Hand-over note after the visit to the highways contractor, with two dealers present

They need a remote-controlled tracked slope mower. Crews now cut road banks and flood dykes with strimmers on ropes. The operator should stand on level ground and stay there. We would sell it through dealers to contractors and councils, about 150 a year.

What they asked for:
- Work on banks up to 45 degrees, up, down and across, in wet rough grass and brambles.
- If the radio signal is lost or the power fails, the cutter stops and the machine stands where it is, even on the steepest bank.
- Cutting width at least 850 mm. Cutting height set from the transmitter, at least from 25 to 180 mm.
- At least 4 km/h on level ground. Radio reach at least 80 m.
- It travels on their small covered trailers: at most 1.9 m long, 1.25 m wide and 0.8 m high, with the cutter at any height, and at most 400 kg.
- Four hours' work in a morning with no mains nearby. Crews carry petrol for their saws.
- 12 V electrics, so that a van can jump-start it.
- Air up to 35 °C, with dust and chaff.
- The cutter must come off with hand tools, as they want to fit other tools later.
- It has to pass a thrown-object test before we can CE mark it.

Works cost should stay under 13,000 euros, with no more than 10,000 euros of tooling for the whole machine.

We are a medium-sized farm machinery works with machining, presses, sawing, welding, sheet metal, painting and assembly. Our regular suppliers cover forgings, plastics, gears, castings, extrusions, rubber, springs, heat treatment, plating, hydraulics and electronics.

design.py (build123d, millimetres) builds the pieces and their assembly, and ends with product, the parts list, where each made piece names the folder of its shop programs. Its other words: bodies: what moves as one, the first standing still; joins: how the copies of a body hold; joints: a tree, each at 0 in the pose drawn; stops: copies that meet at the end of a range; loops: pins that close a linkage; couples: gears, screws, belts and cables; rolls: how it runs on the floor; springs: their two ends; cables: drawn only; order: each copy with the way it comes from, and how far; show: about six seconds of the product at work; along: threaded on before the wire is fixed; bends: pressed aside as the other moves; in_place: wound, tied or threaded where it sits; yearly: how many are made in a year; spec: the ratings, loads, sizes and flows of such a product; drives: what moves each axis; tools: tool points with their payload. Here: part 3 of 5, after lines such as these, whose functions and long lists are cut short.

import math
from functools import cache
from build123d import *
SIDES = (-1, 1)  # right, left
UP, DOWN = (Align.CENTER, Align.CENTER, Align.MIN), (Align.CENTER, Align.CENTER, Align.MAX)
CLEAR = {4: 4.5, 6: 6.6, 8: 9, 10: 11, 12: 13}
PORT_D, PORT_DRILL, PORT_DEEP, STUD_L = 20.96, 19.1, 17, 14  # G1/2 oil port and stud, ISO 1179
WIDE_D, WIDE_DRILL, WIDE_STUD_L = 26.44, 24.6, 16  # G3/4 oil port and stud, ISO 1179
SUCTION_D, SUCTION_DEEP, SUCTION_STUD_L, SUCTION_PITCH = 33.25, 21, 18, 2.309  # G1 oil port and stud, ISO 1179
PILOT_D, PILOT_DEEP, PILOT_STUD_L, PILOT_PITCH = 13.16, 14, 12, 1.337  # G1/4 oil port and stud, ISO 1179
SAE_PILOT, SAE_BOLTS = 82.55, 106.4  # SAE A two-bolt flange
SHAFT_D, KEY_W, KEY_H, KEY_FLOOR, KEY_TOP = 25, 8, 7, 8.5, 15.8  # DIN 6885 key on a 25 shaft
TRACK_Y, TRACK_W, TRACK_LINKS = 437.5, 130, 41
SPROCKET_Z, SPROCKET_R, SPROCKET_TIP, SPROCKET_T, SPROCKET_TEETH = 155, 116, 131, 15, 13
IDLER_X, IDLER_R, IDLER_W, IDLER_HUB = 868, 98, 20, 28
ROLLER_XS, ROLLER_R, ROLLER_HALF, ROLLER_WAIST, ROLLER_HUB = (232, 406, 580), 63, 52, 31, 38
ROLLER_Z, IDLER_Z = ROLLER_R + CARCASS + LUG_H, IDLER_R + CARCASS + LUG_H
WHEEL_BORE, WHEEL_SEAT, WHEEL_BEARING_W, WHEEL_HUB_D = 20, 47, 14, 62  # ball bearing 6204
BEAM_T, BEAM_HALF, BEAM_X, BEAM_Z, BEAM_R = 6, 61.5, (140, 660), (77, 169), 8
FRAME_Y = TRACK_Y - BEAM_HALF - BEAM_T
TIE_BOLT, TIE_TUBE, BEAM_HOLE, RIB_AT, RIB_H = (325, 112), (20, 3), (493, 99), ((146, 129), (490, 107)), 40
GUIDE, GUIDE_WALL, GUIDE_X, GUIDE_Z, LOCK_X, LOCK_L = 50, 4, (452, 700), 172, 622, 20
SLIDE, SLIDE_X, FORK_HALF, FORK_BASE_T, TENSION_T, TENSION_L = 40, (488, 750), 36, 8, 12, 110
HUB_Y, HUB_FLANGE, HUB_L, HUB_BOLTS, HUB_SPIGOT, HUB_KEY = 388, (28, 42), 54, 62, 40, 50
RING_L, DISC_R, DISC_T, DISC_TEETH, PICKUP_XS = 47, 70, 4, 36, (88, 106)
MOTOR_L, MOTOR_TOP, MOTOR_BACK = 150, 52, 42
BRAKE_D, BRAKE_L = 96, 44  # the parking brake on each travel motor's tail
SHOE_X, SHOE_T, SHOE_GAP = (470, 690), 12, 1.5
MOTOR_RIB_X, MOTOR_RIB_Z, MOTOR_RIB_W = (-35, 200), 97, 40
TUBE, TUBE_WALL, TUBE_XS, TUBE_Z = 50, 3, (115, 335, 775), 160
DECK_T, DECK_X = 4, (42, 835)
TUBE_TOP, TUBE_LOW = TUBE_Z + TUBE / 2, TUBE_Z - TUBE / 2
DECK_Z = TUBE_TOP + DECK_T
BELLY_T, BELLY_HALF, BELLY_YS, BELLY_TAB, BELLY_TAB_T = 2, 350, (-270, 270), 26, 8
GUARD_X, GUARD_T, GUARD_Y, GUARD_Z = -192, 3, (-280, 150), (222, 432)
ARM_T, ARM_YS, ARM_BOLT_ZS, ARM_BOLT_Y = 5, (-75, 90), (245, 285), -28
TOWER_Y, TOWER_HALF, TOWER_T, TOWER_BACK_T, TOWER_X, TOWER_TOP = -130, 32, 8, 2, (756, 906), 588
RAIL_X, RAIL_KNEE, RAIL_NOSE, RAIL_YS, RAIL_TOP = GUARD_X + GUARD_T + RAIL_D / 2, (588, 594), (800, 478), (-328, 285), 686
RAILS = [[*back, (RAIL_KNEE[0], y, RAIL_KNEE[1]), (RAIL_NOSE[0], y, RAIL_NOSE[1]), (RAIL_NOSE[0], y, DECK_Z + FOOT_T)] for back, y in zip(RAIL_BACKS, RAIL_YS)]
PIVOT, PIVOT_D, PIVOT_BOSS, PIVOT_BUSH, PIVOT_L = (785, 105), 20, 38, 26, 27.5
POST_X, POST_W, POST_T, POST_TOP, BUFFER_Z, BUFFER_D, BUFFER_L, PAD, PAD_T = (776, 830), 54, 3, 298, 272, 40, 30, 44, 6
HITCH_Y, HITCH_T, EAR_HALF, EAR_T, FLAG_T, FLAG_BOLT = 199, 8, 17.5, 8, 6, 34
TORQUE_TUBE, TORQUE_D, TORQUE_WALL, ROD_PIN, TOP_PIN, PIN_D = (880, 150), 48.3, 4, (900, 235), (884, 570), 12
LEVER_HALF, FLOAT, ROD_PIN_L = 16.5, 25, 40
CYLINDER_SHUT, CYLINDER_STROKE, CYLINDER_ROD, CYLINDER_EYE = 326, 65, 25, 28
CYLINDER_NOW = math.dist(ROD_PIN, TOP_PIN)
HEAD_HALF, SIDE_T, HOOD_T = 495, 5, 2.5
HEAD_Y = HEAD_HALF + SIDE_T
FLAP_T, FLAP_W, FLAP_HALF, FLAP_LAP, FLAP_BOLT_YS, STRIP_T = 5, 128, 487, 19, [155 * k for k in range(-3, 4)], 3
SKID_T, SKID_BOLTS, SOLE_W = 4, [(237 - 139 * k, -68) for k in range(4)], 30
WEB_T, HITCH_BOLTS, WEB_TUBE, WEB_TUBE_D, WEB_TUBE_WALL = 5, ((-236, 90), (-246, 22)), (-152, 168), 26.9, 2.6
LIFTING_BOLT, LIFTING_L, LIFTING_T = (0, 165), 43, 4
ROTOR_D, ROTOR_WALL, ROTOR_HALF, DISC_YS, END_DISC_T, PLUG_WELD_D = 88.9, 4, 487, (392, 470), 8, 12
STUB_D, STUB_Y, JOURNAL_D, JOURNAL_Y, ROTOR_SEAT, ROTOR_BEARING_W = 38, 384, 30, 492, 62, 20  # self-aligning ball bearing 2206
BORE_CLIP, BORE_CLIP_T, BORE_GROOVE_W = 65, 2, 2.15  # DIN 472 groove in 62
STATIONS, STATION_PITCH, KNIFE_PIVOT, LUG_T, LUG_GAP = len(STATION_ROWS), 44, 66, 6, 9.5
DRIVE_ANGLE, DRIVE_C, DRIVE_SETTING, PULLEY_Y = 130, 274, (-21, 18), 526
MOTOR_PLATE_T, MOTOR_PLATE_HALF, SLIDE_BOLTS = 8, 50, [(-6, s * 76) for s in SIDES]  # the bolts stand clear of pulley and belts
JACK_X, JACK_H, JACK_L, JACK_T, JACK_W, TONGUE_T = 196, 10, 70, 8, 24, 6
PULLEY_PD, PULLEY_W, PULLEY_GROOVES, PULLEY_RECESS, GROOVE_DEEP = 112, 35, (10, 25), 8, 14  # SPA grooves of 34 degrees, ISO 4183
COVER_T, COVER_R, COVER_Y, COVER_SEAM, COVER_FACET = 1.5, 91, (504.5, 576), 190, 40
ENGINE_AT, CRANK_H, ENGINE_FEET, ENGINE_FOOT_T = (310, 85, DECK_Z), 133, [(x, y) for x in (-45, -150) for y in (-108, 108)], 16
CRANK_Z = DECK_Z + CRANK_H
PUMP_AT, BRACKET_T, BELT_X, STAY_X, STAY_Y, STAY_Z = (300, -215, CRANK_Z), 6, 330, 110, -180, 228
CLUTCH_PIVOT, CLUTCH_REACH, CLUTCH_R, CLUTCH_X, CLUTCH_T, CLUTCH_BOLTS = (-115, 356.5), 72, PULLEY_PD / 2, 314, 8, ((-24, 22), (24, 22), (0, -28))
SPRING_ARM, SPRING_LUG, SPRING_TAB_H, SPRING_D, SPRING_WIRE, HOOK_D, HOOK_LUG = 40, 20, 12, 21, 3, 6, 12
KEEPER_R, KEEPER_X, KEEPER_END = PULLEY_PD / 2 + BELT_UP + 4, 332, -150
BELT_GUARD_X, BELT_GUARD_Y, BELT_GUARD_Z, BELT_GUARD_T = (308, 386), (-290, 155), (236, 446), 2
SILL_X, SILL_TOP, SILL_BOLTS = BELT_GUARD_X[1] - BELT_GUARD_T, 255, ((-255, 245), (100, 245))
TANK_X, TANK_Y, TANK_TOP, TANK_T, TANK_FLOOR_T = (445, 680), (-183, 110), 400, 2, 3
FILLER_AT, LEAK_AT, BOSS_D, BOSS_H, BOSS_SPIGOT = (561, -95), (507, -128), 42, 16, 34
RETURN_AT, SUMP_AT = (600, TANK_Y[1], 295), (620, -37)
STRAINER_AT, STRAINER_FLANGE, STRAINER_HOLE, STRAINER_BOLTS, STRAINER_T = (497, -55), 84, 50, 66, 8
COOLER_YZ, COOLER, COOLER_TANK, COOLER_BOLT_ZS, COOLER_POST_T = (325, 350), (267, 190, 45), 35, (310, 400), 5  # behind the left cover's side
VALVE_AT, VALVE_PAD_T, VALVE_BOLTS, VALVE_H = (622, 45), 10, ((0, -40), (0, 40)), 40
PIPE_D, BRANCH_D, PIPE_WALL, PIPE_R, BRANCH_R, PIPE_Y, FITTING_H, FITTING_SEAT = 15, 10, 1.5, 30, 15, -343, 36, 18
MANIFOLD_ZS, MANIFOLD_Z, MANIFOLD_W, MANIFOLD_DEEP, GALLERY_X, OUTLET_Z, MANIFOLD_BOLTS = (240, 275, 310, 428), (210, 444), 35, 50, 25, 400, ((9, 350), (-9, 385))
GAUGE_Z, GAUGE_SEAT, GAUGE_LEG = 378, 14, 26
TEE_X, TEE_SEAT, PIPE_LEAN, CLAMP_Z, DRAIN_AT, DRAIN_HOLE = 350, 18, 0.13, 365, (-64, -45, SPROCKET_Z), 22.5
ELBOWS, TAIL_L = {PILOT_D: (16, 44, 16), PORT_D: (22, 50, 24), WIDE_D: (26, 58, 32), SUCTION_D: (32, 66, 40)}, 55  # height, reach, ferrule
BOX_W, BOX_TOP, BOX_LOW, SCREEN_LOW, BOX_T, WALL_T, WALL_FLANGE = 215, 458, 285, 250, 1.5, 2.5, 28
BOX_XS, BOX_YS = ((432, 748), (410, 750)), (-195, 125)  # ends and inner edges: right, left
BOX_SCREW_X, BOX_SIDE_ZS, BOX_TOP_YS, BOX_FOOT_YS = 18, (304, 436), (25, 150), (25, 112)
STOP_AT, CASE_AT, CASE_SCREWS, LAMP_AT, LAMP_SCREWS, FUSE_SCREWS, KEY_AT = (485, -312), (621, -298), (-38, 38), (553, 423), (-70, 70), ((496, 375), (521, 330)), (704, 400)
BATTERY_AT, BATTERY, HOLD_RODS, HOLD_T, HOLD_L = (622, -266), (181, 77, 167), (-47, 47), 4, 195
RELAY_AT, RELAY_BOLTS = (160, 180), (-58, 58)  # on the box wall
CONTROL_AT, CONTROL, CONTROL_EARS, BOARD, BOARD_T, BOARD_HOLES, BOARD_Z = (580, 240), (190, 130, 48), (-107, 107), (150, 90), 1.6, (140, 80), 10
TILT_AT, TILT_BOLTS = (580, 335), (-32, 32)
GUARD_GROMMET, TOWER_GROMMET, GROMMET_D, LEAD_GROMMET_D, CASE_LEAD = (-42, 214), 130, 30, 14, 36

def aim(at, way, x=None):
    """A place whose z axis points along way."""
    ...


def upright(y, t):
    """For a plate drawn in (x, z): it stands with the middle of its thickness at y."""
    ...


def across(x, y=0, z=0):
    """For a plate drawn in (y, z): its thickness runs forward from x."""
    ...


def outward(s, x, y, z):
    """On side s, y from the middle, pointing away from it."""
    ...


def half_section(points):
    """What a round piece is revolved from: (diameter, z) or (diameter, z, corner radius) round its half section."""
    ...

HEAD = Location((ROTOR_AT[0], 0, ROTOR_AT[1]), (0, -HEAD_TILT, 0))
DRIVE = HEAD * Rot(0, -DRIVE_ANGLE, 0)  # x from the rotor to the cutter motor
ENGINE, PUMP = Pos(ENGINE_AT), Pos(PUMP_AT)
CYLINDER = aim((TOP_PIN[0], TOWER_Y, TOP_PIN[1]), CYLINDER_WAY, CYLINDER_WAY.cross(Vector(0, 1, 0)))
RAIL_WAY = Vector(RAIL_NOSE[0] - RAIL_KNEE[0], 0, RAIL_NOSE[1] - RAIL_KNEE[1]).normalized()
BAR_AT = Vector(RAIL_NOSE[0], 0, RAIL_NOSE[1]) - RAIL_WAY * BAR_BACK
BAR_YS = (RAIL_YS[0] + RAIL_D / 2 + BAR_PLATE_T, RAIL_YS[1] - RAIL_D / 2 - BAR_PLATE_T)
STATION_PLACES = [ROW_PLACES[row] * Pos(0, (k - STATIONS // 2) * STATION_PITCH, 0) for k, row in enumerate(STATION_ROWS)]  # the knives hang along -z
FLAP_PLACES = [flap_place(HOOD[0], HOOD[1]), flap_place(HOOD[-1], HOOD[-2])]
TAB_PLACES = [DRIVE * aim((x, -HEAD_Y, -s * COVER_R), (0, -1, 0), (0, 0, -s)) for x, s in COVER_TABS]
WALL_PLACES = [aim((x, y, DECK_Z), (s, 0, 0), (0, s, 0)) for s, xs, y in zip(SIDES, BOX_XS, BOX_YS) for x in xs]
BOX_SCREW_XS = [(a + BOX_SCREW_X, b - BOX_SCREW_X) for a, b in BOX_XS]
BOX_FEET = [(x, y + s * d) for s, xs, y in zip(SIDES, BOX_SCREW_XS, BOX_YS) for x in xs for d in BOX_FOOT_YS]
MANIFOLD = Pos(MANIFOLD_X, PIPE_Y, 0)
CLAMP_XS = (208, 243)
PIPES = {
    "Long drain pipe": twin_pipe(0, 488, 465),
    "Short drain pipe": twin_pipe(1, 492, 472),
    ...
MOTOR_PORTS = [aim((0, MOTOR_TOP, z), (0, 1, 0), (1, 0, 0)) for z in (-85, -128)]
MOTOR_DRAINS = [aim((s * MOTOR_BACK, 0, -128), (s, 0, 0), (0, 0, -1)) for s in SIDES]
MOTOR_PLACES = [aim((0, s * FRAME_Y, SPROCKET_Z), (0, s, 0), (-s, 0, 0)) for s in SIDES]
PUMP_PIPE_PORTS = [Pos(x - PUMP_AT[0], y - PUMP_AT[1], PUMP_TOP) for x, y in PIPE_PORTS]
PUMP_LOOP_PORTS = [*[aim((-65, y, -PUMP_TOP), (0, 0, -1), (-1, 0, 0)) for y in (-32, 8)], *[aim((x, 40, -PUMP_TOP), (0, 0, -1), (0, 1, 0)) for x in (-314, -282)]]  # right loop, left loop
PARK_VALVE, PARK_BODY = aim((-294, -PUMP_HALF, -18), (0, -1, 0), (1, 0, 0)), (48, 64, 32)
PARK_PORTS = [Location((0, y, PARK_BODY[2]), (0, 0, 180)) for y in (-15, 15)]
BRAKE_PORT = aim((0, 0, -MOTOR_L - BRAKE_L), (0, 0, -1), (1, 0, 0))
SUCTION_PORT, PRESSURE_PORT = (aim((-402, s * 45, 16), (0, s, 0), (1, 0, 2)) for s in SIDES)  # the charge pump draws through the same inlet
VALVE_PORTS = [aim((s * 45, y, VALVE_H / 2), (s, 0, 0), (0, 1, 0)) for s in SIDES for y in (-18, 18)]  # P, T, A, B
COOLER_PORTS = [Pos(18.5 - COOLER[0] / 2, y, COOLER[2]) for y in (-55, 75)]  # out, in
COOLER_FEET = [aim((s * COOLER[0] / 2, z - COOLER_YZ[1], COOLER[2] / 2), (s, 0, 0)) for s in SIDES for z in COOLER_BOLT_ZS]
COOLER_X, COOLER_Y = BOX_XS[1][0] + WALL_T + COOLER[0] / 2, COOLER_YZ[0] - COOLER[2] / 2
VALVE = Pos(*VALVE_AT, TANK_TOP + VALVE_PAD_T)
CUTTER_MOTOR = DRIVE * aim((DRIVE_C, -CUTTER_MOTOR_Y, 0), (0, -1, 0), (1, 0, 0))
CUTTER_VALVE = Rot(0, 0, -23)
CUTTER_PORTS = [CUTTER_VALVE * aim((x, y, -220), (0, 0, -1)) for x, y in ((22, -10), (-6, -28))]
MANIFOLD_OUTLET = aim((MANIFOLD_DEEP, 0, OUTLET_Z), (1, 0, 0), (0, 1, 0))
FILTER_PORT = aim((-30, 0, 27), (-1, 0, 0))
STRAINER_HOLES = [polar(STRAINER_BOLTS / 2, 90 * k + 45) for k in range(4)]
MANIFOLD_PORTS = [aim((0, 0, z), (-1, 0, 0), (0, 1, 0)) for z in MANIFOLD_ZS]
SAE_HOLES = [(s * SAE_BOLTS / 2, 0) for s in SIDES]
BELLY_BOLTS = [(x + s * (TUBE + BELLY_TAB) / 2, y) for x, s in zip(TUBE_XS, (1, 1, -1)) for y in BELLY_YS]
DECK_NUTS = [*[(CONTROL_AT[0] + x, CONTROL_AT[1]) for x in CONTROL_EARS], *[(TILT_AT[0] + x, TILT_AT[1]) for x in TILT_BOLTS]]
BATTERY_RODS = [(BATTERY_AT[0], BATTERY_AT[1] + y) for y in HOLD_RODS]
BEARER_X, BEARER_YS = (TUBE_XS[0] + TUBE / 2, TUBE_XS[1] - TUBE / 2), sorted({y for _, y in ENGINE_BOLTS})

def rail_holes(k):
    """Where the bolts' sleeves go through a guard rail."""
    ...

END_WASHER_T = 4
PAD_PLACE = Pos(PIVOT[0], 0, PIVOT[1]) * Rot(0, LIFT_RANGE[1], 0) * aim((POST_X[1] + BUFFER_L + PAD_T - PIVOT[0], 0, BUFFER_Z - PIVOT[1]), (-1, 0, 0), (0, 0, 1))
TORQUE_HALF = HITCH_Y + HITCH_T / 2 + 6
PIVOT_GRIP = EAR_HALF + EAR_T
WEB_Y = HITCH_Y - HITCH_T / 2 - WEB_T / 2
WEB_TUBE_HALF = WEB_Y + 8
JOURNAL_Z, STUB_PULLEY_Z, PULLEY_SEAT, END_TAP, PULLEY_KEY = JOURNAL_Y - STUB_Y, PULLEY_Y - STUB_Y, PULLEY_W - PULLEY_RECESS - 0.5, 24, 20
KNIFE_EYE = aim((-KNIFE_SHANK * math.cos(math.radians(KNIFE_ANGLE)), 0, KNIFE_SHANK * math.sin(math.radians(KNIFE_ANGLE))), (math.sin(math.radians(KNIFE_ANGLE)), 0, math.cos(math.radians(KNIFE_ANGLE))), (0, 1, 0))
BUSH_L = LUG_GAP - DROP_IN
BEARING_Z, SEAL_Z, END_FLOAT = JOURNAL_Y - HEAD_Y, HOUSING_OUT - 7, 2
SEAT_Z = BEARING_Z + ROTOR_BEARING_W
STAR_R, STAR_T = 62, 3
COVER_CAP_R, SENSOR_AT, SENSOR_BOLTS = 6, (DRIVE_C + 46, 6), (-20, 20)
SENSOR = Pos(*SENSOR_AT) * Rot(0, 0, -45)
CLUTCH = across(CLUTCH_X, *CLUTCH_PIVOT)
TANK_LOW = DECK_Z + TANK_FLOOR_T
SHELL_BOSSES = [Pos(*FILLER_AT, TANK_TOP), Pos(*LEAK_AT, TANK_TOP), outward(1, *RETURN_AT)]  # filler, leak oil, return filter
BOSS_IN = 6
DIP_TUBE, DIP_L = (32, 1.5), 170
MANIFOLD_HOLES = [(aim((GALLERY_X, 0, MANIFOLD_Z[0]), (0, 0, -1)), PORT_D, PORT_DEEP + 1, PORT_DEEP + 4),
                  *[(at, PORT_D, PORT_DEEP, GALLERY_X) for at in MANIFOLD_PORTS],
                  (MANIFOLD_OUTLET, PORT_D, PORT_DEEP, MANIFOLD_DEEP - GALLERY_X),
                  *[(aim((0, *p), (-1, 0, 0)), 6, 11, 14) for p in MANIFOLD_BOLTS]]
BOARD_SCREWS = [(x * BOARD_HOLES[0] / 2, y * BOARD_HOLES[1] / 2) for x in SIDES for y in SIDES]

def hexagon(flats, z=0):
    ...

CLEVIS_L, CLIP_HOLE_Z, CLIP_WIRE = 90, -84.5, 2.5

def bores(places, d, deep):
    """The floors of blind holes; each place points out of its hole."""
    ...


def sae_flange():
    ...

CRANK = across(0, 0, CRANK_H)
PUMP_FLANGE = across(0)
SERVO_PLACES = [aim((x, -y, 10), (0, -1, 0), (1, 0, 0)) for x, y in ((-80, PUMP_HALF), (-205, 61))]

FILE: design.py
def make_park_valve():  # on the pump's charge gallery: live, it lifts the track brakes; dead, it vents them to the case
    with BuildPart() as valve:
        Box(*PARK_BODY, align=UP)
        with Locations(aim((0, PARK_BODY[1] / 2, PARK_BODY[2] / 2), (0, 1, 0))):
            Cylinder(15, 42, align=UP)  # coil
        extrude(bores(PARK_PORTS, PILOT_D, PILOT_DEEP), amount=PILOT_DEEP, mode=Mode.SUBTRACT)
    return valve.part


@cache
def make_travel_motor():
    with BuildPart() as motor:
        extrude(sae_flange(), amount=-16)
        section = half_section([(0, -MOTOR_L - BRAKE_L), (BRAKE_D, -MOTOR_L - BRAKE_L, 5), (BRAKE_D, -MOTOR_L), (84, -MOTOR_L), (84, -62), (92, -62), (92, -40), (80, -36), (80, 0), (SAE_PILOT, 0), (SAE_PILOT, 6), (32.1, 6), (32.1, -30.2), (0, -30.2)])
        revolve(section, Axis.Z)
        with Locations((0, 0, -107)):
            Box(44, MOTOR_TOP, 80, align=(Align.CENTER, Align.MIN, Align.CENTER))  # port block
        with Locations((0, 0, -128)):
            Box(2 * MOTOR_BACK, 36, 36)
        Cylinder(16.05, 30.2, align=DOWN, mode=Mode.SUBTRACT)
        for places, d, deep in ((MOTOR_PORTS + MOTOR_DRAINS, PORT_D, PORT_DEEP), ([BRAKE_PORT], PILOT_D, PILOT_DEEP), ([Pos(p) for p in SAE_HOLES], 12, 16)):
            extrude(bores(places, d, deep), amount=deep, mode=Mode.SUBTRACT)
    return motor.part


CUTTER_BOLTS = [Pos(y, x) for x, y in SAE_HOLES]
SOLENOID, COIL_TOP = CUTTER_VALVE * aim((42, 0, -192), (1, 0, 0)), 62


def make_cutter_motor():
    with BuildPart() as motor:
        extrude(Rot(0, 0, 90) * sae_flange(), amount=-16)
        Cylinder(40, 42, align=DOWN)  # outrigger bearing
        for z, length, size in ((-42, 18, 92), (-60, 44, 86), (-104, 14, 92)):
            with BuildSketch(Plane(CUTTER_VALVE).offset(z)):
                RectangleRounded(size, size, 16)
            extrude(amount=-length)
        with BuildSketch(Plane(CUTTER_VALVE).offset(-118)):
            Rectangle(84, 96)  # relief and anti-cavitation block
        extrude(amount=-102)
        with Locations(*[CUTTER_VALVE * aim((x, -48, -140), (0, -1, 0)) for x in (-20, 20)]):
            Cylinder(11, 12, align=UP)
        Cylinder(SAE_PILOT / 2, 6, align=UP)
        Cylinder(16.05, 60.4, mode=Mode.SUBTRACT)
        for places, d, deep in (([*CUTTER_PORTS, SOLENOID], PORT_D, PORT_DEEP), (CUTTER_BOLTS, 10, 16)):
            extrude(bores(places, d, deep), amount=deep, mode=Mode.SUBTRACT)
    return motor.part


def make_brake_solenoid():
    with BuildPart() as solenoid:
        revolve(port_stud(), Axis.Z)
        extrude(hexagon(27), amount=12)
        with Locations((0, 0, 12)):
            Cylinder(18, COIL_TOP - 12, align=UP)
            Cylinder(12 / 2, COIL_TOP - 2, align=UP)
    return solenoid.part


def make_solenoid_cap():
    with BuildPart() as cap:
        Cylinder(17, 14, align=UP)
        fillet(cap.edges().group_by(Axis.Z)[-1], 4)
        Cylinder(12 / 2, 12, align=UP, mode=Mode.SUBTRACT)
    return cap.part


def make_cutter_valve():
    with BuildPart() as valve:
        Box(90, 74, VALVE_H, align=UP)
        Box(40, 104, 11, align=UP)
        with Locations(*[(x, y * 1.2, 11) for x, y in VALVE_BOLTS]):
            Box(26, 36, VALVE_H, align=UP, mode=Mode.SUBTRACT)
        with Locations((0, 0, VALVE_H)):
            Box(64, 46, 44, align=UP)
        with Locations(aim((0, 0, VALVE_H + 24), (1, 0, 0))):
            Cylinder(20, 170)  # two solenoids
            Cylinder(12, 190)
        with Locations(*VALVE_BOLTS):
            Hole(CLEAR[8] / 2)
        extrude(bores(VALVE_PORTS, PORT_D, PORT_DEEP), amount=PORT_DEEP, mode=Mode.SUBTRACT)
    return valve.part


FAN_D, FAN_T = 184, 45


def make_oil_cooler():
    with BuildPart() as cooler:
        Box(*COOLER, align=UP)
        with GridLocations(0, 9, 1, 20):
            Box(COOLER[0] - 2 * COOLER_TANK, 5, 2 * COOLER[2], mode=Mode.SUBTRACT)  # air ways
        for places, d, deep in ((COOLER_PORTS, PORT_D, PORT_DEEP), (COOLER_FEET, 6, 12)):
            extrude(bores(places, d, deep), amount=deep, mode=Mode.SUBTRACT)
    return cooler.part


def make_cooler_fan():
    with BuildPart() as fan:
        Cylinder(FAN_D / 2, FAN_T, align=UP)
        Cylinder(FAN_D / 2 - 3, FAN_T - 3, align=UP, mode=Mode.SUBTRACT)
        with BuildSketch(Plane.XY.offset(FAN_T)):
            for r in range(87, 29, -9):
                Circle(r)
                Circle(r - 6, mode=Mode.SUBTRACT)
            with PolarLocations(0, 3):
                Rectangle(FAN_D, 4, mode=Mode.SUBTRACT)
        extrude(amount=-3, mode=Mode.SUBTRACT)  # finger guard
        with Locations((0, 0, 6)):
            Cylinder(22, FAN_T - 6, align=UP)
            with Locations(*[Rot(0, 0, 72 * k) * Location((52, 0, 16), (35, 0, 0)) for k in range(5)]):
                Box(64, 30, 2)  # blades
    return fan.part


STUDS = {PILOT_D: (PILOT_STUD_L, 19), PORT_D: (STUD_L, 27), WIDE_D: (WIDE_STUD_L, 32), SUCTION_D: (SUCTION_STUD_L, 41)}  # length, flats


def port_stud(d=PORT_D):
    length = STUDS[d][0]
    return half_section([(0, -length), (d - 2, -length), (d, 1 - length), (d, 0), (0, 0)])


def make_oil_filter():
    with BuildPart() as oil_filter:
        revolve(port_stud(WIDE_D), Axis.Z)
        extrude(hexagon(32), amount=10)
        with Locations((0, 0, 10)):
            Box(60, 56, 58, align=UP)
        with Locations(across(30, 0, 40)):
            Cylinder(38, 85, align=UP)
        fillet(oil_filter.edges().group_by(Axis.X)[-1], 8)
        extrude(bores([FILTER_PORT], PORT_D, PORT_DEEP), amount=PORT_DEEP, mode=Mode.SUBTRACT)
    return oil_filter.part


STRAINER_DEEP, STRAINER_PORT = 208, Location((0, 0, STRAINER_T + 14), (0, 0, 180))


def make_suction_strainer():  # its gauze is drawn as a plain wall
    top, low, pipe, gauze = STRAINER_PORT.position.Z, -STRAINER_DEEP, 32, STRAINER_HOLE - 4
    with BuildPart() as strainer:
        revolve(half_section([(0, low), (gauze, low), (gauze, low + 90), (pipe, low + 90), (pipe, -12), (gauze, -12), (gauze, 0), (STRAINER_FLANGE - 2, 0), (STRAINER_FLANGE - 2, STRAINER_T), (gauze, STRAINER_T), (gauze, top),
                              (SUCTION_D, top), (SUCTION_D, top - SUCTION_DEEP), (pipe - 3, top - SUCTION_DEEP), (pipe - 3, low + 88), (gauze - 2, low + 88), (gauze - 2, low + 2), (0, low + 2)]), Axis.Z)
        with Locations(*STRAINER_HOLES):
            Hole(CLEAR[6] / 2)
    return strainer.part


@cache
def make_pipe_fitting(d):
    with BuildPart() as fitting:
        revolve(port_stud(), Axis.Z)
        extrude(hexagon(27), amount=10)
        Cylinder(d / 2 + 3.5, FITTING_H, align=UP)
        extrude(hexagon(d + 11, FITTING_H), amount=-17)  # union nut
        with Locations((0, 0, FITTING_H)):
            Hole(d / 2, FITTING_H - FITTING_SEAT)
        Hole(d / 2 - PIPE_WALL)
    return fitting.part

@cache
def make_hose_fitting():
    with BuildPart() as fitting:
        revolve(port_stud(), Axis.Z)
        extrude(hexagon(27), amount=9)
        extrude(hexagon(24, 12), amount=13)
        Cylinder(9, 28, align=UP)
        with Locations((0, 0, TAIL_L)):
            Cylinder(12, 27, align=DOWN)  # crimped ferrule
        Hole(5)
    return fitting.part


@cache
def make_hose_elbow(d):  # an adjustable stud elbow and the hose's swivel end, drawn as one and without their bore
    high, reach, ferrule = ELBOWS[d]
    r = ferrule / 2
    with BuildPart() as elbow:
        revolve(port_stud(d), Axis.Z)
        extrude(hexagon(STUDS[d][1]), amount=7)
        Cylinder(r - 1, high, align=UP)
        with Locations(across(0, 0, high)):
            Cylinder(r - 0.5, r, align=DOWN)
            Cylinder(r - 0.5, r + 2, align=UP)
            Cylinder(r - 3, reach - 20, align=UP)
            with Locations((0, 0, reach)):
                Cylinder(r, 22, align=DOWN)
        extrude(across(r + 2, 0, high) * hexagon(ferrule), amount=11)  # swivel nut
    return elbow.part


@cache
def make_screw_plug(d, head, socket):
    with BuildPart() as plug:
        revolve(port_stud(d), Axis.Z)
        Cylinder(head / 2, 4, align=UP)
        extrude(hexagon(socket, 4), amount=-7.5, mode=Mode.SUBTRACT)
    return plug.part


def make_pipe_tee():
    with BuildPart() as tee:
        Box(24, 22, 24)
        for way, d in (((-1, 0, 0), PIPE_D), ((1, 0, 0), PIPE_D), ((0, 0, -1), BRANCH_D)):
            with Locations(aim((0, 0, 0), way)):
                Cylinder(d / 2 + 3, 30, align=UP)
            extrude(aim((0, 0, 0), way) * hexagon(d + 10, 30), amount=-14)
            extrude(bores([aim(Vector(way) * 30, way)], d, 30 - TEE_SEAT), amount=30, mode=Mode.SUBTRACT)
        with Locations(across(0)):
            Cylinder(PIPE_D / 2 - PIPE_WALL, 60, mode=Mode.SUBTRACT)
        Cylinder(BRANCH_D / 2 - PIPE_WALL, 30, align=DOWN, mode=Mode.SUBTRACT)
    return tee.part


def make_gauge_tee():  # its stand pipe sits in the tee above; the charge pressure is read under the cap
    with BuildPart() as tee:
        Box(18, 17, 18)
        Cylinder(BRANCH_D / 2, MANIFOLD_ZS[3] - TEE_SEAT - GAUGE_Z, align=UP)
        with Locations(across(0)):
            Cylinder(7, 2 * GAUGE_LEG)
            with Locations((0, 0, GAUGE_LEG + 4)):
                Cylinder(10, 18, align=UP)  # cap
            Cylinder(5, GAUGE_LEG + 4, align=UP)
        for z in (GAUGE_LEG, 12 - GAUGE_LEG):
            extrude(across(0) * hexagon(19, z), amount=-12)
        with Locations(across(-GAUGE_SEAT)):
            Cylinder(BRANCH_D / 2, GAUGE_LEG, align=DOWN, mode=Mode.SUBTRACT)
            Cylinder(BRANCH_D / 2 - PIPE_WALL, GAUGE_SEAT + 8, align=UP, mode=Mode.SUBTRACT)
        Cylinder(BRANCH_D / 2 - PIPE_WALL - 0.5, MANIFOLD_ZS[3] - GAUGE_Z, align=UP, mode=Mode.SUBTRACT)
    return tee.part


DRAIN_FACE = DRAIN_AT[1] - ARM_YS[0] - ARM_T  # from the tee's middle to the arm that it is fixed in


def make_drain_tee():
    with BuildPart() as tee:
        Box(24, 24, 24)
        Cylinder(10.5, 30, align=UP)
        extrude(hexagon(25, 30), amount=-14)
        with Locations(aim((0, 0, 0), (0, -1, 0))):
            Cylinder(11, DRAIN_FACE + 20, align=UP)
            Cylinder(9, 72, align=UP)
            Cylinder(10, 45, align=DOWN)
        extrude(aim((0, 0, 0), (0, -1, 0)) * hexagon(27, DRAIN_FACE), amount=-8)
        with Locations((0, 0, 30)):
            Hole(PIPE_D / 2, 30 - TEE_SEAT)
    return tee.part


CLAMP_GAP = (CLAMP_XS[1] - CLAMP_XS[0]) * math.cos(math.atan(PIPE_LEAN))
CLAMP = aim((sum(CLAMP_XS) / 2, PIPE_Y, CLAMP_Z), (0, -1, 0), (1, 0, PIPE_LEAN))


@cache
def make_clamp_half():
    with BuildPart() as half:
        with Locations((0, 0, 0.4)):
            Box(CLAMP_GAP + 24, 22, 11.6, align=UP)
        with Locations(*[aim((s * CLAMP_GAP / 2, 0, 0), (0, 1, 0)) for s in SIDES]):
            Cylinder(PIPE_D / 2, 22, mode=Mode.SUBTRACT)
        Hole(CLEAR[6] / 2)
    return half.part


NECK_H = 118
DIPSTICK_D, DIPSTICK_L, OIL_MARKS = 4, 185, (157, 167)  # full and low, below the cap: the tank keeps air for the oil to expand into


def make_filler_neck():
    with BuildPart() as neck:
        revolve(port_stud(WIDE_D), Axis.Z)
        extrude(hexagon(32), amount=10)
        revolve(half_section([(0, 10), (30, 10), (52, 34), (52, NECK_H - 16), (42, NECK_H - 8), (42, NECK_H), (38, NECK_H), (38, NECK_H - 9), (48, NECK_H - 17), (48, 35), (27, 12), (0, 12)]), Axis.Z)
        Hole(10)
    return neck.part


def make_filler_cap():
    with BuildPart() as cap:
        with BuildSketch():
            Circle(30)
            with PolarLocations(32, 12):
                Circle(4, mode=Mode.SUBTRACT)
        extrude(amount=26)
        with BuildSketch():
            Circle(DIPSTICK_D / 2)
        extrude(amount=-DIPSTICK_L)
        with BuildSketch(Plane.XZ):
            with Locations(*[(DIPSTICK_D / 2, -mark) for mark in OIL_MARKS]):
                Rectangle(0.8, 1)
        revolve(axis=Axis.Z, mode=Mode.SUBTRACT)
    return cap.part


# Bought: electrics

def make_cylinder_housing():
    with BuildPart() as housing:
        with BuildSketch(Plane.XY.offset(18)):
            with Locations((-23, 0)):
                SlotCenterToCenter(46, 52)
        extrude(amount=45)
        fillet(housing.edges().group_by(Axis.Z)[0] + housing.edges().group_by(Axis.Z)[-1], 2.5)
        Box(CYLINDER_EYE, CYLINDER_EYE, 20, align=UP)
        with Locations(aim((0, 0, 0), (0, 1, 0))):
            Cylinder(CYLINDER_EYE / 2, CYLINDER_EYE)
            Cylinder(PIN_D / 2 + 0.1, CYLINDER_EYE, mode=Mode.SUBTRACT)
        revolve(half_section([(CYLINDER_ROD + 0.2, 63), (40, 63), (40, 280), (43, 280), (43, 294), (CYLINDER_ROD + 0.2, 294)]), Axis.Z)
    return housing.part


def make_cylinder_motor():
    with BuildPart() as motor:
        with Locations((-46, 0, 63)):
            Cylinder(22, 110, align=UP)
        fillet(motor.edges().group_by(Axis.Z)[-1], 3)
    return motor.part


def make_cylinder_rod():
    with BuildPart() as rod:
        with Locations((0, 0, 13)):
            Cylinder(CYLINDER_ROD / 2, CYLINDER_SHUT - 50, align=DOWN)
        chamfer(rod.edges().group_by(Axis.Z)[-1], 2)
        with Locations(aim((0, 0, 0), (0, 1, 0))):
            Cylinder(PIN_D / 2 + 0.1, CYLINDER_ROD, mode=Mode.SUBTRACT)
    return rod.part


def make_clutch_motor():
    with BuildPart() as motor:
        with BuildSketch():
            RectangleRounded(66, 72, 10)
        extrude(amount=-44)
        with Locations(aim((6, -36, -23), (0, -1, 0))):
            Cylinder(21, 95, align=UP)
        Cylinder(8.05, 20.2, align=DOWN, mode=Mode.SUBTRACT)
        with Locations(*CLUTCH_BOLTS):
            Cylinder(3, 14, align=DOWN, mode=Mode.SUBTRACT)
    return motor.part


def make_clutch_shaft():
    with BuildPart() as shaft:
        Cylinder(8, CLUTCH_X - PUMP_AT[0] + 20, align=DOWN)
        with BuildSketch():
            RectangleRounded(12, 9, 2)
        extrude(amount=CLUTCH_T - 0.3)
        Cylinder(4, CLUTCH_T + 11, align=UP)
    return shaft.part


TERMINALS = ((-70, 22), (70, 22))


def make_battery():
    with BuildPart() as battery:
        Box(*BATTERY, align=UP)
        fillet(battery.edges().filter_by(Axis.Z), 4)
        with Locations(*[(*p, BATTERY[2]) for p in TERMINALS]):
            Box(14, 14, 10, align=UP)  # terminals
    return battery.part


def make_relay_block():
    with BuildPart() as block:
        Box(134, 24, 3, align=UP)
        Box(96, 48, 24, align=UP)
        with Locations((0, 0, 24)):
            with GridLocations(23, 23, 4, 2):
                Box(20, 20, 22, align=UP)
        with Locations(*[(x, 0) for x in RELAY_BOLTS]):
            Hole(CLEAR[6] / 2)
    return block.part


FUSE_SPAN = math.dist(*FUSE_SCREWS)


def make_fuse_holder():
    with BuildPart() as holder:
        with BuildSketch():
            RectangleRounded(FUSE_SPAN + 20, 22, 4)
        extrude(amount=13)
        with Locations(*[(s * FUSE_SPAN / 2, 0) for s in SIDES]):
            Cylinder(2, 9, align=UP, mode=Mode.SUBTRACT)
    return holder.part


CONTROL_SCREWS = [(x * (CONTROL[0] / 2 - 7), y * (CONTROL[1] / 2 - 7)) for x in SIDES for y in SIDES]
GLAND_XS, GLAND_Z = (-54, -18, 18, 54), 19
GLAND_HOLES = ((-4, 4), (4, 4), (4, -4), (-4, -4))  # each lead has a hole of its own in its gland's rubber insert
GLAND_LEADS = ((5, 5, 4, 4), (5, 5, 4, 4), (4, 4, 4, 4), (6, 6, 5))


def make_control_case():
    length, width, high = CONTROL
    with BuildPart() as case:
        with BuildSketch():
            RectangleRounded(length, width, 7)
        extrude(amount=high)
        with BuildSketch(Plane.XY.offset(3)):
            RectangleRounded(length - 6, width - 6, 4)
            with Locations(*CONTROL_SCREWS):
                Circle(6.5, mode=Mode.SUBTRACT)
        extrude(amount=high, mode=Mode.SUBTRACT)
        with Locations(*[(x, 0) for x in CONTROL_EARS]):
            Box(26, 30, 3, align=UP)
            Hole(CLEAR[6] / 2)
        with Locations(*BOARD_SCREWS):
            Cylinder(3.4, BOARD_Z, align=UP)
        with Locations(*[aim((x, -width / 2, GLAND_Z), (0, -1, 0)) for x in GLAND_XS]):
            Cylinder(14, 14, align=UP)  # cable glands
        for x, leads in zip(GLAND_XS, GLAND_LEADS):
            for d, (right, up) in zip(leads, GLAND_HOLES):
                with Locations(aim((x + right, -width / 2, GLAND_Z + up), (0, -1, 0))):
                    Cylinder(d / 2, 30, mode=Mode.SUBTRACT)
        for places, d, deep in (([Pos(*p, BOARD_Z) for p in BOARD_SCREWS], 3, 8), ([Pos(*p, high) for p in CONTROL_SCREWS], 4, 12)):
            extrude(bores(places, d, deep), amount=deep, mode=Mode.SUBTRACT)
    return case.part


def make_control_lid():
    with BuildPart() as lid:
        with BuildSketch():
            RectangleRounded(*CONTROL[:2], 7)
            with Locations(*CONTROL_SCREWS):
                Circle(CLEAR[4] / 2, mode=Mode.SUBTRACT)
        extrude(amount=3)
    return lid.part


def make_tilt_sensor():
    with BuildPart() as sensor:
        Box(84, 24, 3, align=UP)
        Box(44, 36, 22, align=UP)
        with Locations(*[(x, 0) for x in TILT_BOLTS]):
            Hole(CLEAR[6] / 2)
    return sensor.part


@cache
def make_track_pickup():
    with BuildPart() as pickup:
        with Locations((DISC_R + 2, 0)):
            Box(42, 22, 13, align=(Align.MIN, Align.CENTER, Align.MIN))
        fillet(pickup.edges().filter_by(Axis.Z), 2)
        with Locations(*[(x, 0, 6.5) for x in PICKUP_XS]):
            Cylinder(2, 13, mode=Mode.SUBTRACT)
    return pickup.part


def make_rotor_pickup():
    with BuildPart() as pickup:
        with BuildSketch():
            SlotCenterToCenter(SENSOR_BOLTS[1] - SENSOR_BOLTS[0], 18)
            with Locations(*[(x, 0) for x in SENSOR_BOLTS]):
                Circle(CLEAR[6] / 2, mode=Mode.SUBTRACT)
        extrude(amount=3)
        with BuildSketch():
            RectangleRounded(23, 30, 6)
        extrude(amount=14)
        Cylinder(5.5, COVER_Y[1] - PULLEY_Y - PULLEY_W - STAR_T - 2, align=DOWN)
    return pickup.part


CASE_H = 48


def make_receiver_case():
    with BuildPart() as case:
        for z, grow, mode in ((0, 0, Mode.ADD), (1.5, -3, Mode.SUBTRACT)):
            with BuildSketch(Plane.XY.offset(z)):
                RectangleRounded(112 + grow, 122 + grow, 24 + grow / 2)
            with BuildSketch(Plane.XY.offset(CASE_H)):
                RectangleRounded(122 + grow, 132 + grow, 28 + grow / 2)
            loft(mode=mode)
        with Locations(*[(x, 0) for x in CASE_SCREWS]):
            Hole(CLEAR[4] / 2)
        with Locations((0, CASE_LEAD)):
            Hole(LEAD_GROMMET_D / 2 + 3)
    return case.part


def make_receiver_lid():
    with BuildPart() as lid:
        with BuildSketch(Plane.XY.offset(-6)):
            RectangleRounded(128, 138, 31)
        extrude(amount=12)
        fillet(lid.faces().sort_by(Axis.Z)[-1].edges(), 4)
        with BuildSketch():
            RectangleRounded(122.2, 132.2, 28.1)
        extrude(amount=-6, mode=Mode.SUBTRACT)
        with BuildSketch():
            RectangleRounded(118, 128, 26)
        extrude(amount=4, mode=Mode.SUBTRACT)
    return lid.part


def make_receiver():
    with BuildPart() as receiver:
        Box(88, 16, 2, align=UP)
        Box(62, 44, 22, align=UP)
        with Locations(aim((22, -22, 14), (0, -1, 0))):
            Cylinder(4, 30, align=UP)  # aerial
        with Locations(*[(x, 0) for x in CASE_SCREWS]):
            Hole(CLEAR[4] / 2)
    return receiver.part


def make_status_lamp():
    with BuildPart() as lamp:
        with BuildSketch():
            RectangleRounded(186, 42, 8)
        extrude(amount=17)
        fillet(lamp.faces().sort_by(Axis.Z)[-1].edges(), 5)
        with Locations((0, 0, 17)):
            with GridLocations(12, 15, 14, 2):
                Box(9, 12, 3, mode=Mode.SUBTRACT)  # lens facets
        with Locations(*[(x, 0) for x in LAMP_SCREWS]):
            Cylinder(4 / 2, 10, align=UP, mode=Mode.SUBTRACT)
    return lamp.part


def make_stop_body():
    with BuildPart() as body:
        revolve(half_section([(0, -47), (21, -47), (21, -13), (22, -13), (22, 0), (29.5, 0), (29.5, 9), (18.3, 9), (18.3, 2), (0, 2)]), Axis.Z)
    return body.part


def make_stop_head():
    with BuildPart() as head:
        with Locations((0, 0, 14)):
            Cylinder(22, 13, align=UP)
        fillet(head.edges().group_by(Axis.Z)[-1], 6)
        with Locations((0, 0, 7)):
            Cylinder(9, 8, align=UP)
    return head.part


def make_key_switch():
    with BuildPart() as switch:
        revolve(half_section([(0, -40), (21, -40), (21, -13), (22, -13), (22, 0), (29.5, 0), (28, 8), (0, 8)]), Axis.Z)
        with Locations((0, 0, 8)):
            Box(3, 18, 20, align=UP)
    return switch.part


# Where each copy stands

FLIP = Rot(180, 0, 0)
ENDS = (Location(), FLIP)
HUBS = [outward(s, 0, HUB_Y, SPROCKET_Z) for s in SIDES]
ROLLERS = [aim((x, s * TRACK_Y, ROLLER_Z), (0, 1, 0), (1, 0, 0)) for s in SIDES for x in ROLLER_XS]
IDLERS = [aim((IDLER_X, s * TRACK_Y, IDLER_Z), (0, 1, 0), (1, 0, 0)) for s in SIDES]
BEAM_Y = TRACK_Y + BEAM_HALF + BEAM_T
DRIVE_FACE = DRIVE * aim((0, 0, 0), (0, -1, 0), (1, 0, 0))  # z to the right, from the machine's middle
PULLEYS = [across(BELT_X, ENGINE_AT[1], CRANK_Z), across(BELT_X, PUMP_AT[1], CRANK_Z), DRIVE_FACE * Pos(DRIVE_C, 0, PULLEY_Y), DRIVE_FACE * Pos(0, 0, PULLEY_Y)]
HOUSINGS = [HEAD * outward(s, 0, HEAD_Y, 0) for s in SIDES]
KNIFE_PINS = [at * aim((0, 0, -KNIFE_PIVOT), (0, 1, 0), (1, 0, 0)) for at in STATION_PLACES]
PIVOTS = [aim((PIVOT[0], s * HITCH_Y, PIVOT[1]), (0, -s, 0), (1, 0, 0)) for s in SIDES]
LUG_OUT, HUB_OUT = LUG_GAP / 2 + LUG_T, HUB_FLANGE[1] + SPROCKET_T + RING_L
TOP_PIN_L = 2 * (TOWER_HALF + TOWER_T)
TOP_PIN_AT = aim((TOP_PIN[0], TOWER_Y + TOP_PIN_L / 2, TOP_PIN[1]), (0, 1, 0), (3, 0, 1))
ROD_PIN_AT = aim((ROD_PIN[0], TOWER_Y + ROD_PIN_L / 2, ROD_PIN[1]), (0, 1, 0), (-1, 0, 0))
BAR_PLATES = [aim(BAR_AT + Vector(0, y, 0), (0, s, 0), RAIL_WAY) for s, y in zip(SIDES, BAR_YS)]
COVER_FACE = DRIVE_FACE * Pos(0, 0, COVER_Y[1])
CASE, CONTROLLER = Pos(*CASE_AT, BOX_TOP), Pos(*CONTROL_AT, DECK_Z)
BOX_OUT = [y + s * BOX_W for s, y in zip(SIDES, BOX_YS)]
LAMP, STOP, KEY = outward(-1, LAMP_AT[0], -BOX_OUT[0], LAMP_AT[1]), Pos(*STOP_AT, BOX_TOP), outward(1, KEY_AT[0], BOX_OUT[1], KEY_AT[1])
FUSE_A, FUSE_B = (Vector(x, BOX_OUT[0] + BOX_T, z) for x, z in FUSE_SCREWS)
FUSE = aim((FUSE_A + FUSE_B) / 2, (0, 1, 0), FUSE_B - FUSE_A)
RELAYS = WALL_PLACES[1] * Location((*RELAY_AT, WALL_T), (0, 0, 90))
BATTERY_TOP = Pos(*BATTERY_AT, DECK_Z + BATTERY[2])
PLUS, MINUS = ((BATTERY_TOP * Pos(x, y, 5.5)).position for x, y in TERMINALS)
TANK_BOSSES = [*SHELL_BOSSES, Pos(*SUMP_AT, DECK_Z) * FLIP]
FILTER, STRAINER = TANK_BOSSES[2] * Pos(0, 0, BOSS_H), Pos(*STRAINER_AT, TANK_TOP + VALVE_PAD_T)
OIL_COOLER = aim((COOLER_X, *COOLER_YZ), (0, -1, 0), (1, 0, 0))
COVER_BOLTS = [at for s, xs, y, out in zip(SIDES, BOX_SCREW_XS, BOX_YS, BOX_OUT) for x in xs for at in (*[Pos(x, y + s * d, BOX_TOP) for d in BOX_TOP_YS], *[outward(s, x, s * out, z) for z in BOX_SIDE_ZS])]
CLUTCH_END = CLUTCH * Pos(CLUTCH_REACH, 0, 0)
SPRING_FOOT = Pos(CLUTCH_X + CLUTCH_T / 2, CLUTCH_PIVOT[0] + SPRING_ARM, DECK_Z + SPRING_TAB_H)
BUFFERS = [across(POST_X[1], s * HITCH_Y, BUFFER_Z) for s in SIDES]
TONGUE_X = DRIVE_C - MOTOR_PLATE_HALF + 1
JACK = DRIVE_FACE * aim((TONGUE_X - JACK_L, 0, HEAD_Y + JACK_H), (-1, 0, 0))
STAR = PULLEYS[2] * Pos(0, 0, PULLEY_W)
WALL_FEET = [Pos(*p, TUBE_TOP) * FLIP for p in BOX_FEET]


def key_at(z):
    return aim((KEY_FLOOR, 0, z), (1, 0, 0), (0, 0, 1))


def under(places, grip):
    """The nuts' places, grip behind the bolts' heads."""
    return [at * Pos(0, 0, -grip) * FLIP for at in places]


PLACES = {
    "Frame side": [upright(s * (FRAME_Y + BEAM_T / 2), BEAM_T) for s in SIDES],
    "Motor rib": [Pos(0, s * FRAME_Y, MOTOR_RIB_Z + BEAM_T / 2) * end * Pos(0, 0, -BEAM_T / 2) for s, end in zip(SIDES, ENDS)],
    "Cross tube": [Location((x, FRAME_Y, TUBE_Z), (90, 0, 0)) for x in TUBE_XS],
    "Deck": [Pos(0, 0, TUBE_TOP)],
    "Engine bearer": [Pos(0, y, TUBE_TOP) for y in BEARER_YS],
    "Buffer post": [Pos(0, s * HITCH_Y, 0) for s in SIDES],
    "Buffer": BUFFERS,
    "Buffer nut": under(BUFFERS, POST_T),
    "Cooler post": [across(COOLER_X + COOLER[0] / 2, COOLER_Y)],
    "Deck weld nut": [Pos(*p, TUBE_TOP) * FLIP for p in DECK_NUTS],
    "Belly tab": [Pos(*p, TUBE_LOW) for p in BELLY_BOLTS],
    "Belly plate": [Pos(0, 0, TUBE_LOW - BELLY_T)],
    "Rear arm": [upright(y + ARM_T / 2, ARM_T) for y in ARM_YS],
    "Rear guard": [across(GUARD_X)],
    "Pivot ear": [upright(s * HITCH_Y + e * (EAR_HALF + EAR_T / 2), EAR_T) for s in SIDES for e in SIDES],
    "Tower cheek": [upright(TOWER_Y + s * (TOWER_HALF + TOWER_T / 2), TOWER_T) for s in SIDES],
    "Tower back": [across(TOWER_X[0], TOWER_Y, DECK_Z)],
    "Tower rib": [upright(TOWER_Y + s * (TOWER_HALF + TOWER_T / 2), TOWER_T) for s in SIDES],
    "Pump bracket": [across(PUMP_AT[0])],
    "Pump gusset": [Pos(PUMP_AT[0], 0, DECK_Z) * upright(PUMP_AT[1] + s * 55, BEAM_T) for s in SIDES],
    "Pump stay": [across(STAY_X, STAY_Y, DECK_Z)],
    "Right rail": [Location()],
    "Left rail": [Location()],
    "Rail sleeve": rail_holes(0) + rail_holes(1),
    "Rail foot": [Pos(RAIL_NOSE[0], y, DECK_Z) for y in RAIL_YS],
    "Cross bar": [aim(BAR_AT + Vector(0, BAR_YS[0], 0), (0, 1, 0))],
    "Bar plate": BAR_PLATES,
    "Right beam plate": [upright(-BEAM_Y, 0)],
    "Left beam plate": [upright(BEAM_Y, 0)],
    "Beam rib": [across(x, s * TRACK_Y, z) for s in SIDES for x, z in RIB_AT],
    "Guide tube": [aim((GUIDE_X[0], s * TRACK_Y, GUIDE_Z), (1, 0, 0), (0, s, 0)) for s in SIDES],
    "Track shoe": [upright(s * TRACK_Y, SHOE_T) for s in SIDES],
    "Tension plate": [across(GUIDE_X[0] - TENSION_T, s * TRACK_Y, GUIDE_Z) for s in SIDES],
    "Tension screw": [aim((SLIDE_X[0] - FORK_BASE_T - TENSION_L, s * TRACK_Y, GUIDE_Z), (-1, 0, 0)) for s in SIDES],
    "Tension nut": [aim((GUIDE_X[0] - TENSION_T, s * TRACK_Y, GUIDE_Z), (-1, 0, 0)) for s in SIDES],
    "Fork lock bolt": [outward(s, LOCK_X, TRACK_Y + SLIDE / 2 + LOCK_L, GUIDE_Z) for s in SIDES],
    "Fork lock nut": [outward(s, LOCK_X, TRACK_Y + GUIDE / 2, GUIDE_Z) for s in SIDES],
    "Fork slide": [across(SLIDE_X[0], s * TRACK_Y, GUIDE_Z) for s in SIDES],
    "Slide end": [across(SLIDE_X[0] - FORK_BASE_T, s * TRACK_Y, GUIDE_Z) for s in SIDES],
    "Fork base": [across(SLIDE_X[1], s * TRACK_Y, GUIDE_Z) for s in SIDES],
    "Fork cheek": [upright(s * TRACK_Y + e * (FORK_HALF + BEAM_T / 2), BEAM_T) for s in SIDES for e in SIDES],
    "Roller": ROLLERS,
    "Roller axle": ROLLERS,
    "Roller bearing inner": (ROLLER_BEARINGS := [at * end * Pos(0, 0, ROLLER_HUB - WHEEL_BEARING_W) for at in ROLLERS for end in ENDS]),
    "Roller bearing outer": ROLLER_BEARINGS,
    "Roller guard": [at * end * Pos(0, 0, ROLLER_HUB) for at in ROLLERS for end in ENDS],
    "Idler": IDLERS,
    "Idler axle": IDLERS,
    "Idler bearing inner": (IDLER_BEARINGS := [at * end * Pos(0, 0, IDLER_HUB - WHEEL_BEARING_W) for at in IDLERS for end in ENDS]),
    "Idler bearing outer": IDLER_BEARINGS,
    "Idler guard": [at * end * Pos(0, 0, IDLER_HUB) for at in IDLERS for end in ENDS],
    "Tie sleeve": [outward(s, TIE_BOLT[0], TRACK_Y - BEAM_HALF, TIE_BOLT[1]) for s in SIDES],
    "Travel motor": MOTOR_PLACES,
    "Travel motor shaft": [outward(s, 0, FRAME_Y, SPROCKET_Z) for s in SIDES],
    "Sprocket key": [at * key_at((HUB_L - 0.5) / 2) for at in HUBS],
    "Sprocket hub": HUBS,
    "Sprocket": [at * Pos(0, 0, HUB_FLANGE[1]) for at in HUBS],
    "Disc spacer": [at * Pos(0, 0, HUB_FLANGE[1] + SPROCKET_T) for at in HUBS],
    "Speed disc": [at * Pos(0, 0, HUB_OUT) for at in HUBS],
    "End washer": [at * Pos(0, 0, HUB_L) for at in HUBS] + [at * Pos(0, 0, PULLEY_W - PULLEY_RECESS) for at in PULLEYS],
    "Track pickup": [aim((0, s * (BEAM_Y - BEAM_T), SPROCKET_Z), (0, -s, 0), (1, 0, 0)) for s in SIDES],
    "Pickup screw": [outward(s, x, BEAM_Y, SPROCKET_Z) for s in SIDES for x in PICKUP_XS],
    "Track": [upright(s * TRACK_Y, 0) for s in SIDES],
    "Hitch arm": [upright(s * HITCH_Y, HITCH_T) for s in SIDES],
    "Buffer pad": [Pos(0, s * HITCH_Y, 0) * PAD_PLACE for s in SIDES],
    "Torque tube": [outward(1, TORQUE_TUBE[0], -TORQUE_HALF, TORQUE_TUBE[1])],
    "Lift lever": [upright(TOWER_Y + s * LEVER_HALF, BEAM_T) for s in SIDES],
    "Pivot boss": [at * Pos(0, 0, -PIVOT_L / 2) for at in PIVOTS],
    "Pivot bush": [at * end * Pos(0, 0, PIVOT_L / 2) for at in PIVOTS for end in ENDS],
    "Pivot pin": (FLAGS := [at * Pos(0, 0, PIVOT_GRIP) for at in PIVOTS]),
    "Pin flag": FLAGS,
    "Lift cylinder": [CYLINDER],
    "Lift motor": [CYLINDER],
    "Lift rod": [CYLINDER * Pos(0, 0, CYLINDER_NOW)],
    "Top pin": [TOP_PIN_AT],
    "Pin washer": [TOP_PIN_AT * Pos(0, 0, -TOP_PIN_L) * FLIP],
    "Pin clip": [TOP_PIN_AT * Pos(0, 0, CLIP_HOLE_Z) * Rot(0, 0, 180) * FLIP],
    "Rod pin": [ROD_PIN_AT],
    "Pin sleeve": [aim((TOP_PIN[0], TOWER_Y + s * TOWER_HALF, TOP_PIN[1]), (0, -s, 0)) for s in SIDES],
    "Drive side": [HEAD * upright(-HEAD_HALF - SIDE_T / 2, SIDE_T)],
    "Idle side": [HEAD * upright(HEAD_HALF + SIDE_T / 2, SIDE_T)],
    "Hood": [HEAD],
    "Lifting eye": [HEAD * Location((LIFTING_BOLT[0], 0, LIFTING_BOLT[1]), (0, turn, 0)) * upright(s * (HEAD_Y + LIFTING_T / 2), LIFTING_T) for s, turn in zip(SIDES, (0, 180))],
    "Flap": [HEAD * at * Pos(0, 0, HOOD_T) for at in FLAP_PLACES],
    "Flap strip": [HEAD * at * Pos(0, 0, HOOD_T + FLAP_T) for at in FLAP_PLACES],
    "Skid": [HEAD * upright(s * (HEAD_Y + SKID_T / 2), SKID_T) for s in SIDES],
    "Skid sole": [HEAD * upright(s * (HEAD_Y + 5), SOLE_W) for s in SIDES],
    "Hood web": [HEAD * upright(s * WEB_Y, WEB_T) for s in SIDES],
    "Web tube": [HEAD * outward(1, WEB_TUBE[0], -WEB_TUBE_HALF, WEB_TUBE[1])],
    "Rotor tube": [DRIVE_FACE * Pos(0, 0, -ROTOR_HALF)],
    "Rotor disc": [HEAD * outward(s, 0, y, 0) for s in SIDES for y in DISC_YS],
    "Drive stub": [DRIVE_FACE * Pos(0, 0, STUB_Y)],
    "Idle stub": [HEAD * outward(1, 0, STUB_Y, 0)],
    "Knife lug": [at * upright(s * (LUG_GAP + LUG_T) / 2, LUG_T) for at in STATION_PLACES for s in SIDES],
    "Knife": [at * aim((0, s * 0.25, -KNIFE_PIVOT), (0, s, 0), (-s, 0, 0)) * KNIFE_EYE.inverse() for at in STATION_PLACES for s in SIDES],
    "Knife bush": [at * Pos(0, 0, -BUSH_L / 2) for at in KNIFE_PINS],
    "Knife nut": [at * FLIP * Pos(0, 0, LUG_OUT) for at in KNIFE_PINS],
    "Drive housing": HOUSINGS[:1],
    "Idle housing": HOUSINGS[1:],
    "Rotor bearing inner": (ROTOR_BEARINGS := [at * Pos(0, 0, BEARING_Z) for at in HOUSINGS]),
    "Rotor bearing outer": ROTOR_BEARINGS,
    "Shaft circlip": [at * Pos(0, 0, SEAT_Z) for at in HOUSINGS],
    "Bore circlip": [HOUSINGS[0] * Pos(0, 0, BEARING_Z - BORE_CLIP_T)],
    "Rotor seal": [HOUSINGS[0] * Pos(0, 0, SEAL_Z)],
    "Cutter motor": [CUTTER_MOTOR],
    "Cutter motor shaft": [CUTTER_MOTOR],
    "Motor plate": [CUTTER_MOTOR],
    "Cutter motor bolt": [CUTTER_MOTOR * at * Pos(0, 0, MOTOR_PLATE_T) for at in CUTTER_BOLTS],
    "Jack tongue": [DRIVE_FACE * across(TONGUE_X, 0, HEAD_HALF)],
    "Jack lug": [DRIVE_FACE * across(JACK_X - JACK_T, 0, HEAD_Y)],
    "Jack screw": [JACK],
    "Jack nut": [JACK * Pos(0, 0, TONGUE_X - JACK_L - JACK_X + JACK_T)],
    "Star spacer": [STAR * Pos(0, 0, -END_WASHER_T)],
    "Speed star": [STAR],
    "Brake solenoid": [CUTTER_MOTOR * SOLENOID],
    "Solenoid cap": [CUTTER_MOTOR * SOLENOID * Pos(0, 0, COIL_TOP)],
    "Pulley": PULLEYS,
    "Pulley key": [at * key_at(PULLEY_SEAT / 2) for at in PULLEYS],
    "Rotor belt": [PULLEYS[3] * Pos(0, 0, z) for z in PULLEY_GROOVES],
    "Cover face": [COVER_FACE * Pos(0, 0, -COVER_T)],
    "Cover band": [DRIVE_FACE * Pos(0, 0, COVER_Y[0])],
    "Cover cap": [DRIVE_FACE * Pos(0, 0, COVER_Y[0])],

    "Cover tab": TAB_PLACES,
    "Rotor pickup": [COVER_FACE * SENSOR],
    "Engine block": [ENGINE],
    "Engine cowl": [ENGINE],
    "Fuel tank": [ENGINE],
    "Muffler": [ENGINE],
    "Air cleaner": [ENGINE],
    "Governor": [ENGINE],
    "Crankshaft": [ENGINE * CRANK],
    "Piston pump": [PUMP],
    "Gear pump": [PUMP],
    "Swash servo": [PUMP * at for at in SERVO_PLACES],
    "Servo cap": [PUMP * at * Pos(0, 12, 42) for at in SERVO_PLACES],
    "Pump shaft": [PUMP * PUMP_FLANGE],
    "Park valve": [PUMP * PARK_VALVE],
    "Pump belt": [across(BELT_X + z) for z in PULLEY_GROOVES],
    "Clutch motor": [across(PUMP_AT[0], *CLUTCH_PIVOT)],
    "Clutch shaft": [CLUTCH],
    "Clutch arm": [CLUTCH],
    "Clutch sleeve": [CLUTCH_END * Pos(0, 0, CLUTCH_T)],
    "Clutch roller": [CLUTCH_END * Pos(0, 0, CLUTCH_T)],
    "Spring tab": [across(CLUTCH_X, SPRING_FOOT.position.Y, DECK_Z)],
    "Clutch spring": [SPRING_FOOT],
    "Belt keeper": [across(KEEPER_X)],
    "Guard sill": [Location()],
    "Sill weld nut": under([across(SILL_X, *p) for p in SILL_BOLTS], BELT_GUARD_T),
    "Belt guard": [Location()],
    "Tank floor": [Pos(0, 0, DECK_Z)],
    "Tank shell": [Location()],
    "Tank end": [across(TANK_X[0]), across(TANK_X[1] - TANK_T)],
    "Tank boss": TANK_BOSSES,
    "Dip tube": [TANK_BOSSES[1] * Pos(0, 0, -BOSS_IN - DIP_L)],
    "Tank baffle": [Pos(0, 0, TANK_LOW)],
    "Strainer pad": [Pos(*STRAINER_AT, TANK_TOP)],
    "Suction strainer": [STRAINER],
    "Drain plug": [TANK_BOSSES[3] * Pos(0, 0, BOSS_H)],
    "Valve pad": [Pos(*VALVE_AT, TANK_TOP)],
    "Cutter valve": [VALVE],
    "Filler neck": [TANK_BOSSES[0] * Pos(0, 0, BOSS_H)],
    "Filler cap": [TANK_BOSSES[0] * Pos(0, 0, BOSS_H + NECK_H)],
    **{name: [Location()] for name in PIPES},
    "Link pipe": [across(TEE_X + TEE_SEAT, PIPE_Y, MANIFOLD_ZS[3])],
    "Pipe tee": [Pos(TEE_X, PIPE_Y, MANIFOLD_ZS[3])],
    "Gauge tee": [Pos(TEE_X, PIPE_Y, GAUGE_Z)],
    "Drain tee": [Pos(DRAIN_AT)],
    "Pipe clamp": [CLAMP * end for end in ENDS],
    "Manifold": [MANIFOLD],
    "Oil filter": [FILTER],
    "Oil cooler": [OIL_COOLER],
    "Cooler fan": [OIL_COOLER * Pos(0, 0, COOLER[2])],
    "Pipe fitting": [PUMP * at for at in PUMP_PIPE_PORTS] + [MANIFOLD * MANIFOLD_PORTS[k] for k in (0, 1)],
    "Charge relief valve": [MANIFOLD * MANIFOLD_PORTS[3]],
    "Branch fitting": [MANIFOLD * MANIFOLD_PORTS[2]],
    "Motor elbow": [at * port for at, turns, drain in zip(MOTOR_PLACES, ((0, 0), (44, 90)), MOTOR_DRAINS) for port in (*[p * Rot(0, 0, turn) for p, turn in zip(MOTOR_PORTS, turns)], drain)],
    "Brake elbow": [*[at * BRAKE_PORT * Rot(0, 0, turn) for at, turn in zip(MOTOR_PLACES, (-150, -30))], *[PUMP * PARK_VALVE * at for at in PARK_PORTS]],
    "Pump elbow": [PUMP * at for at in (*PUMP_LOOP_PORTS, PRESSURE_PORT)],
    "Suction elbow": [PUMP * SUCTION_PORT, STRAINER * STRAINER_PORT],
    "Manifold elbow": [MANIFOLD * MANIFOLD_OUTLET],
    "Tank elbow": [TANK_BOSSES[1] * Location((0, 0, BOSS_H), (0, 0, -90))],
    "Hose fitting": [VALVE * VALVE_PORTS[k] for k in (0, 2, 3)] + [CUTTER_MOTOR * at for at in CUTTER_PORTS] + [FILTER * FILTER_PORT] + [OIL_COOLER * at for at in COOLER_PORTS] + [VALVE * VALVE_PORTS[1]],
    "Screw plug": [MOTOR_PLACES[0] * MOTOR_DRAINS[1], MOTOR_PLACES[1] * MOTOR_DRAINS[0], MANIFOLD * MANIFOLD_HOLES[0][0]],
    "Manifold wall": WALL_PLACES[:1],
    "Box wall": WALL_PLACES[1:2],
    "Cooler wall": WALL_PLACES[2:3],
    "Front wall": WALL_PLACES[3:],
    "Wall weld nut": under(COVER_BOLTS, BOX_T + WALL_T),
    "Foot weld nut": under(WALL_FEET, DECK_T + WALL_T),
    "Right cover": [Location()],
    "Left cover": [Location()],
    "Battery": [Pos(*BATTERY_AT, DECK_Z)],
    "Battery tray": [Pos(*BATTERY_AT, DECK_Z)],
    "Battery bar": [BATTERY_TOP],
    "Battery rod": [Pos(*p, TUBE_TOP - 10 + HOLD_L) for p in BATTERY_RODS],
    "Grommet": [across(SILL_X - BELT_GUARD_T, *GUARD_GROMMET), across(TOWER_X[0], TOWER_Y, DECK_Z + TOWER_GROMMET)],
    "Lead grommet": [CASE * Pos(0, CASE_LEAD, -BOX_T)],
    "Bracket grommet": [across(PUMP_AT[0], *GUARD_GROMMET)],
    "Rail plug": [Pos(rail[0]) * FLIP for rail in RAILS],
    "Web plug": [HEAD * outward(s, WEB_TUBE[0], WEB_TUBE_HALF, WEB_TUBE[1]) for s in SIDES],
    "Relay block": [RELAYS],
    "Fuse holder": [FUSE],
    "Fuse screw": [outward(-1, x, -BOX_OUT[0], z) for x, z in FUSE_SCREWS],
    "Control case": [CONTROLLER],
    "Control lid": [CONTROLLER * Pos(0, 0, CONTROL[2])],
    "Controller board": [CONTROLLER * Pos(0, 0, BOARD_Z)],
    "Board screw": [CONTROLLER * Pos(*p, BOARD_Z + BOARD_T) for p in BOARD_SCREWS],
    "Lid screw": [CONTROLLER * Pos(*p, CONTROL[2] + 3) for p in CONTROL_SCREWS],
    "Tilt sensor": [Pos(*TILT_AT, DECK_Z)],
    "Receiver case": [CASE],
    "Receiver lid": [CASE * Pos(0, 0, CASE_H)],
    "Receiver": [CASE * Pos(0, 0, 1.5)],
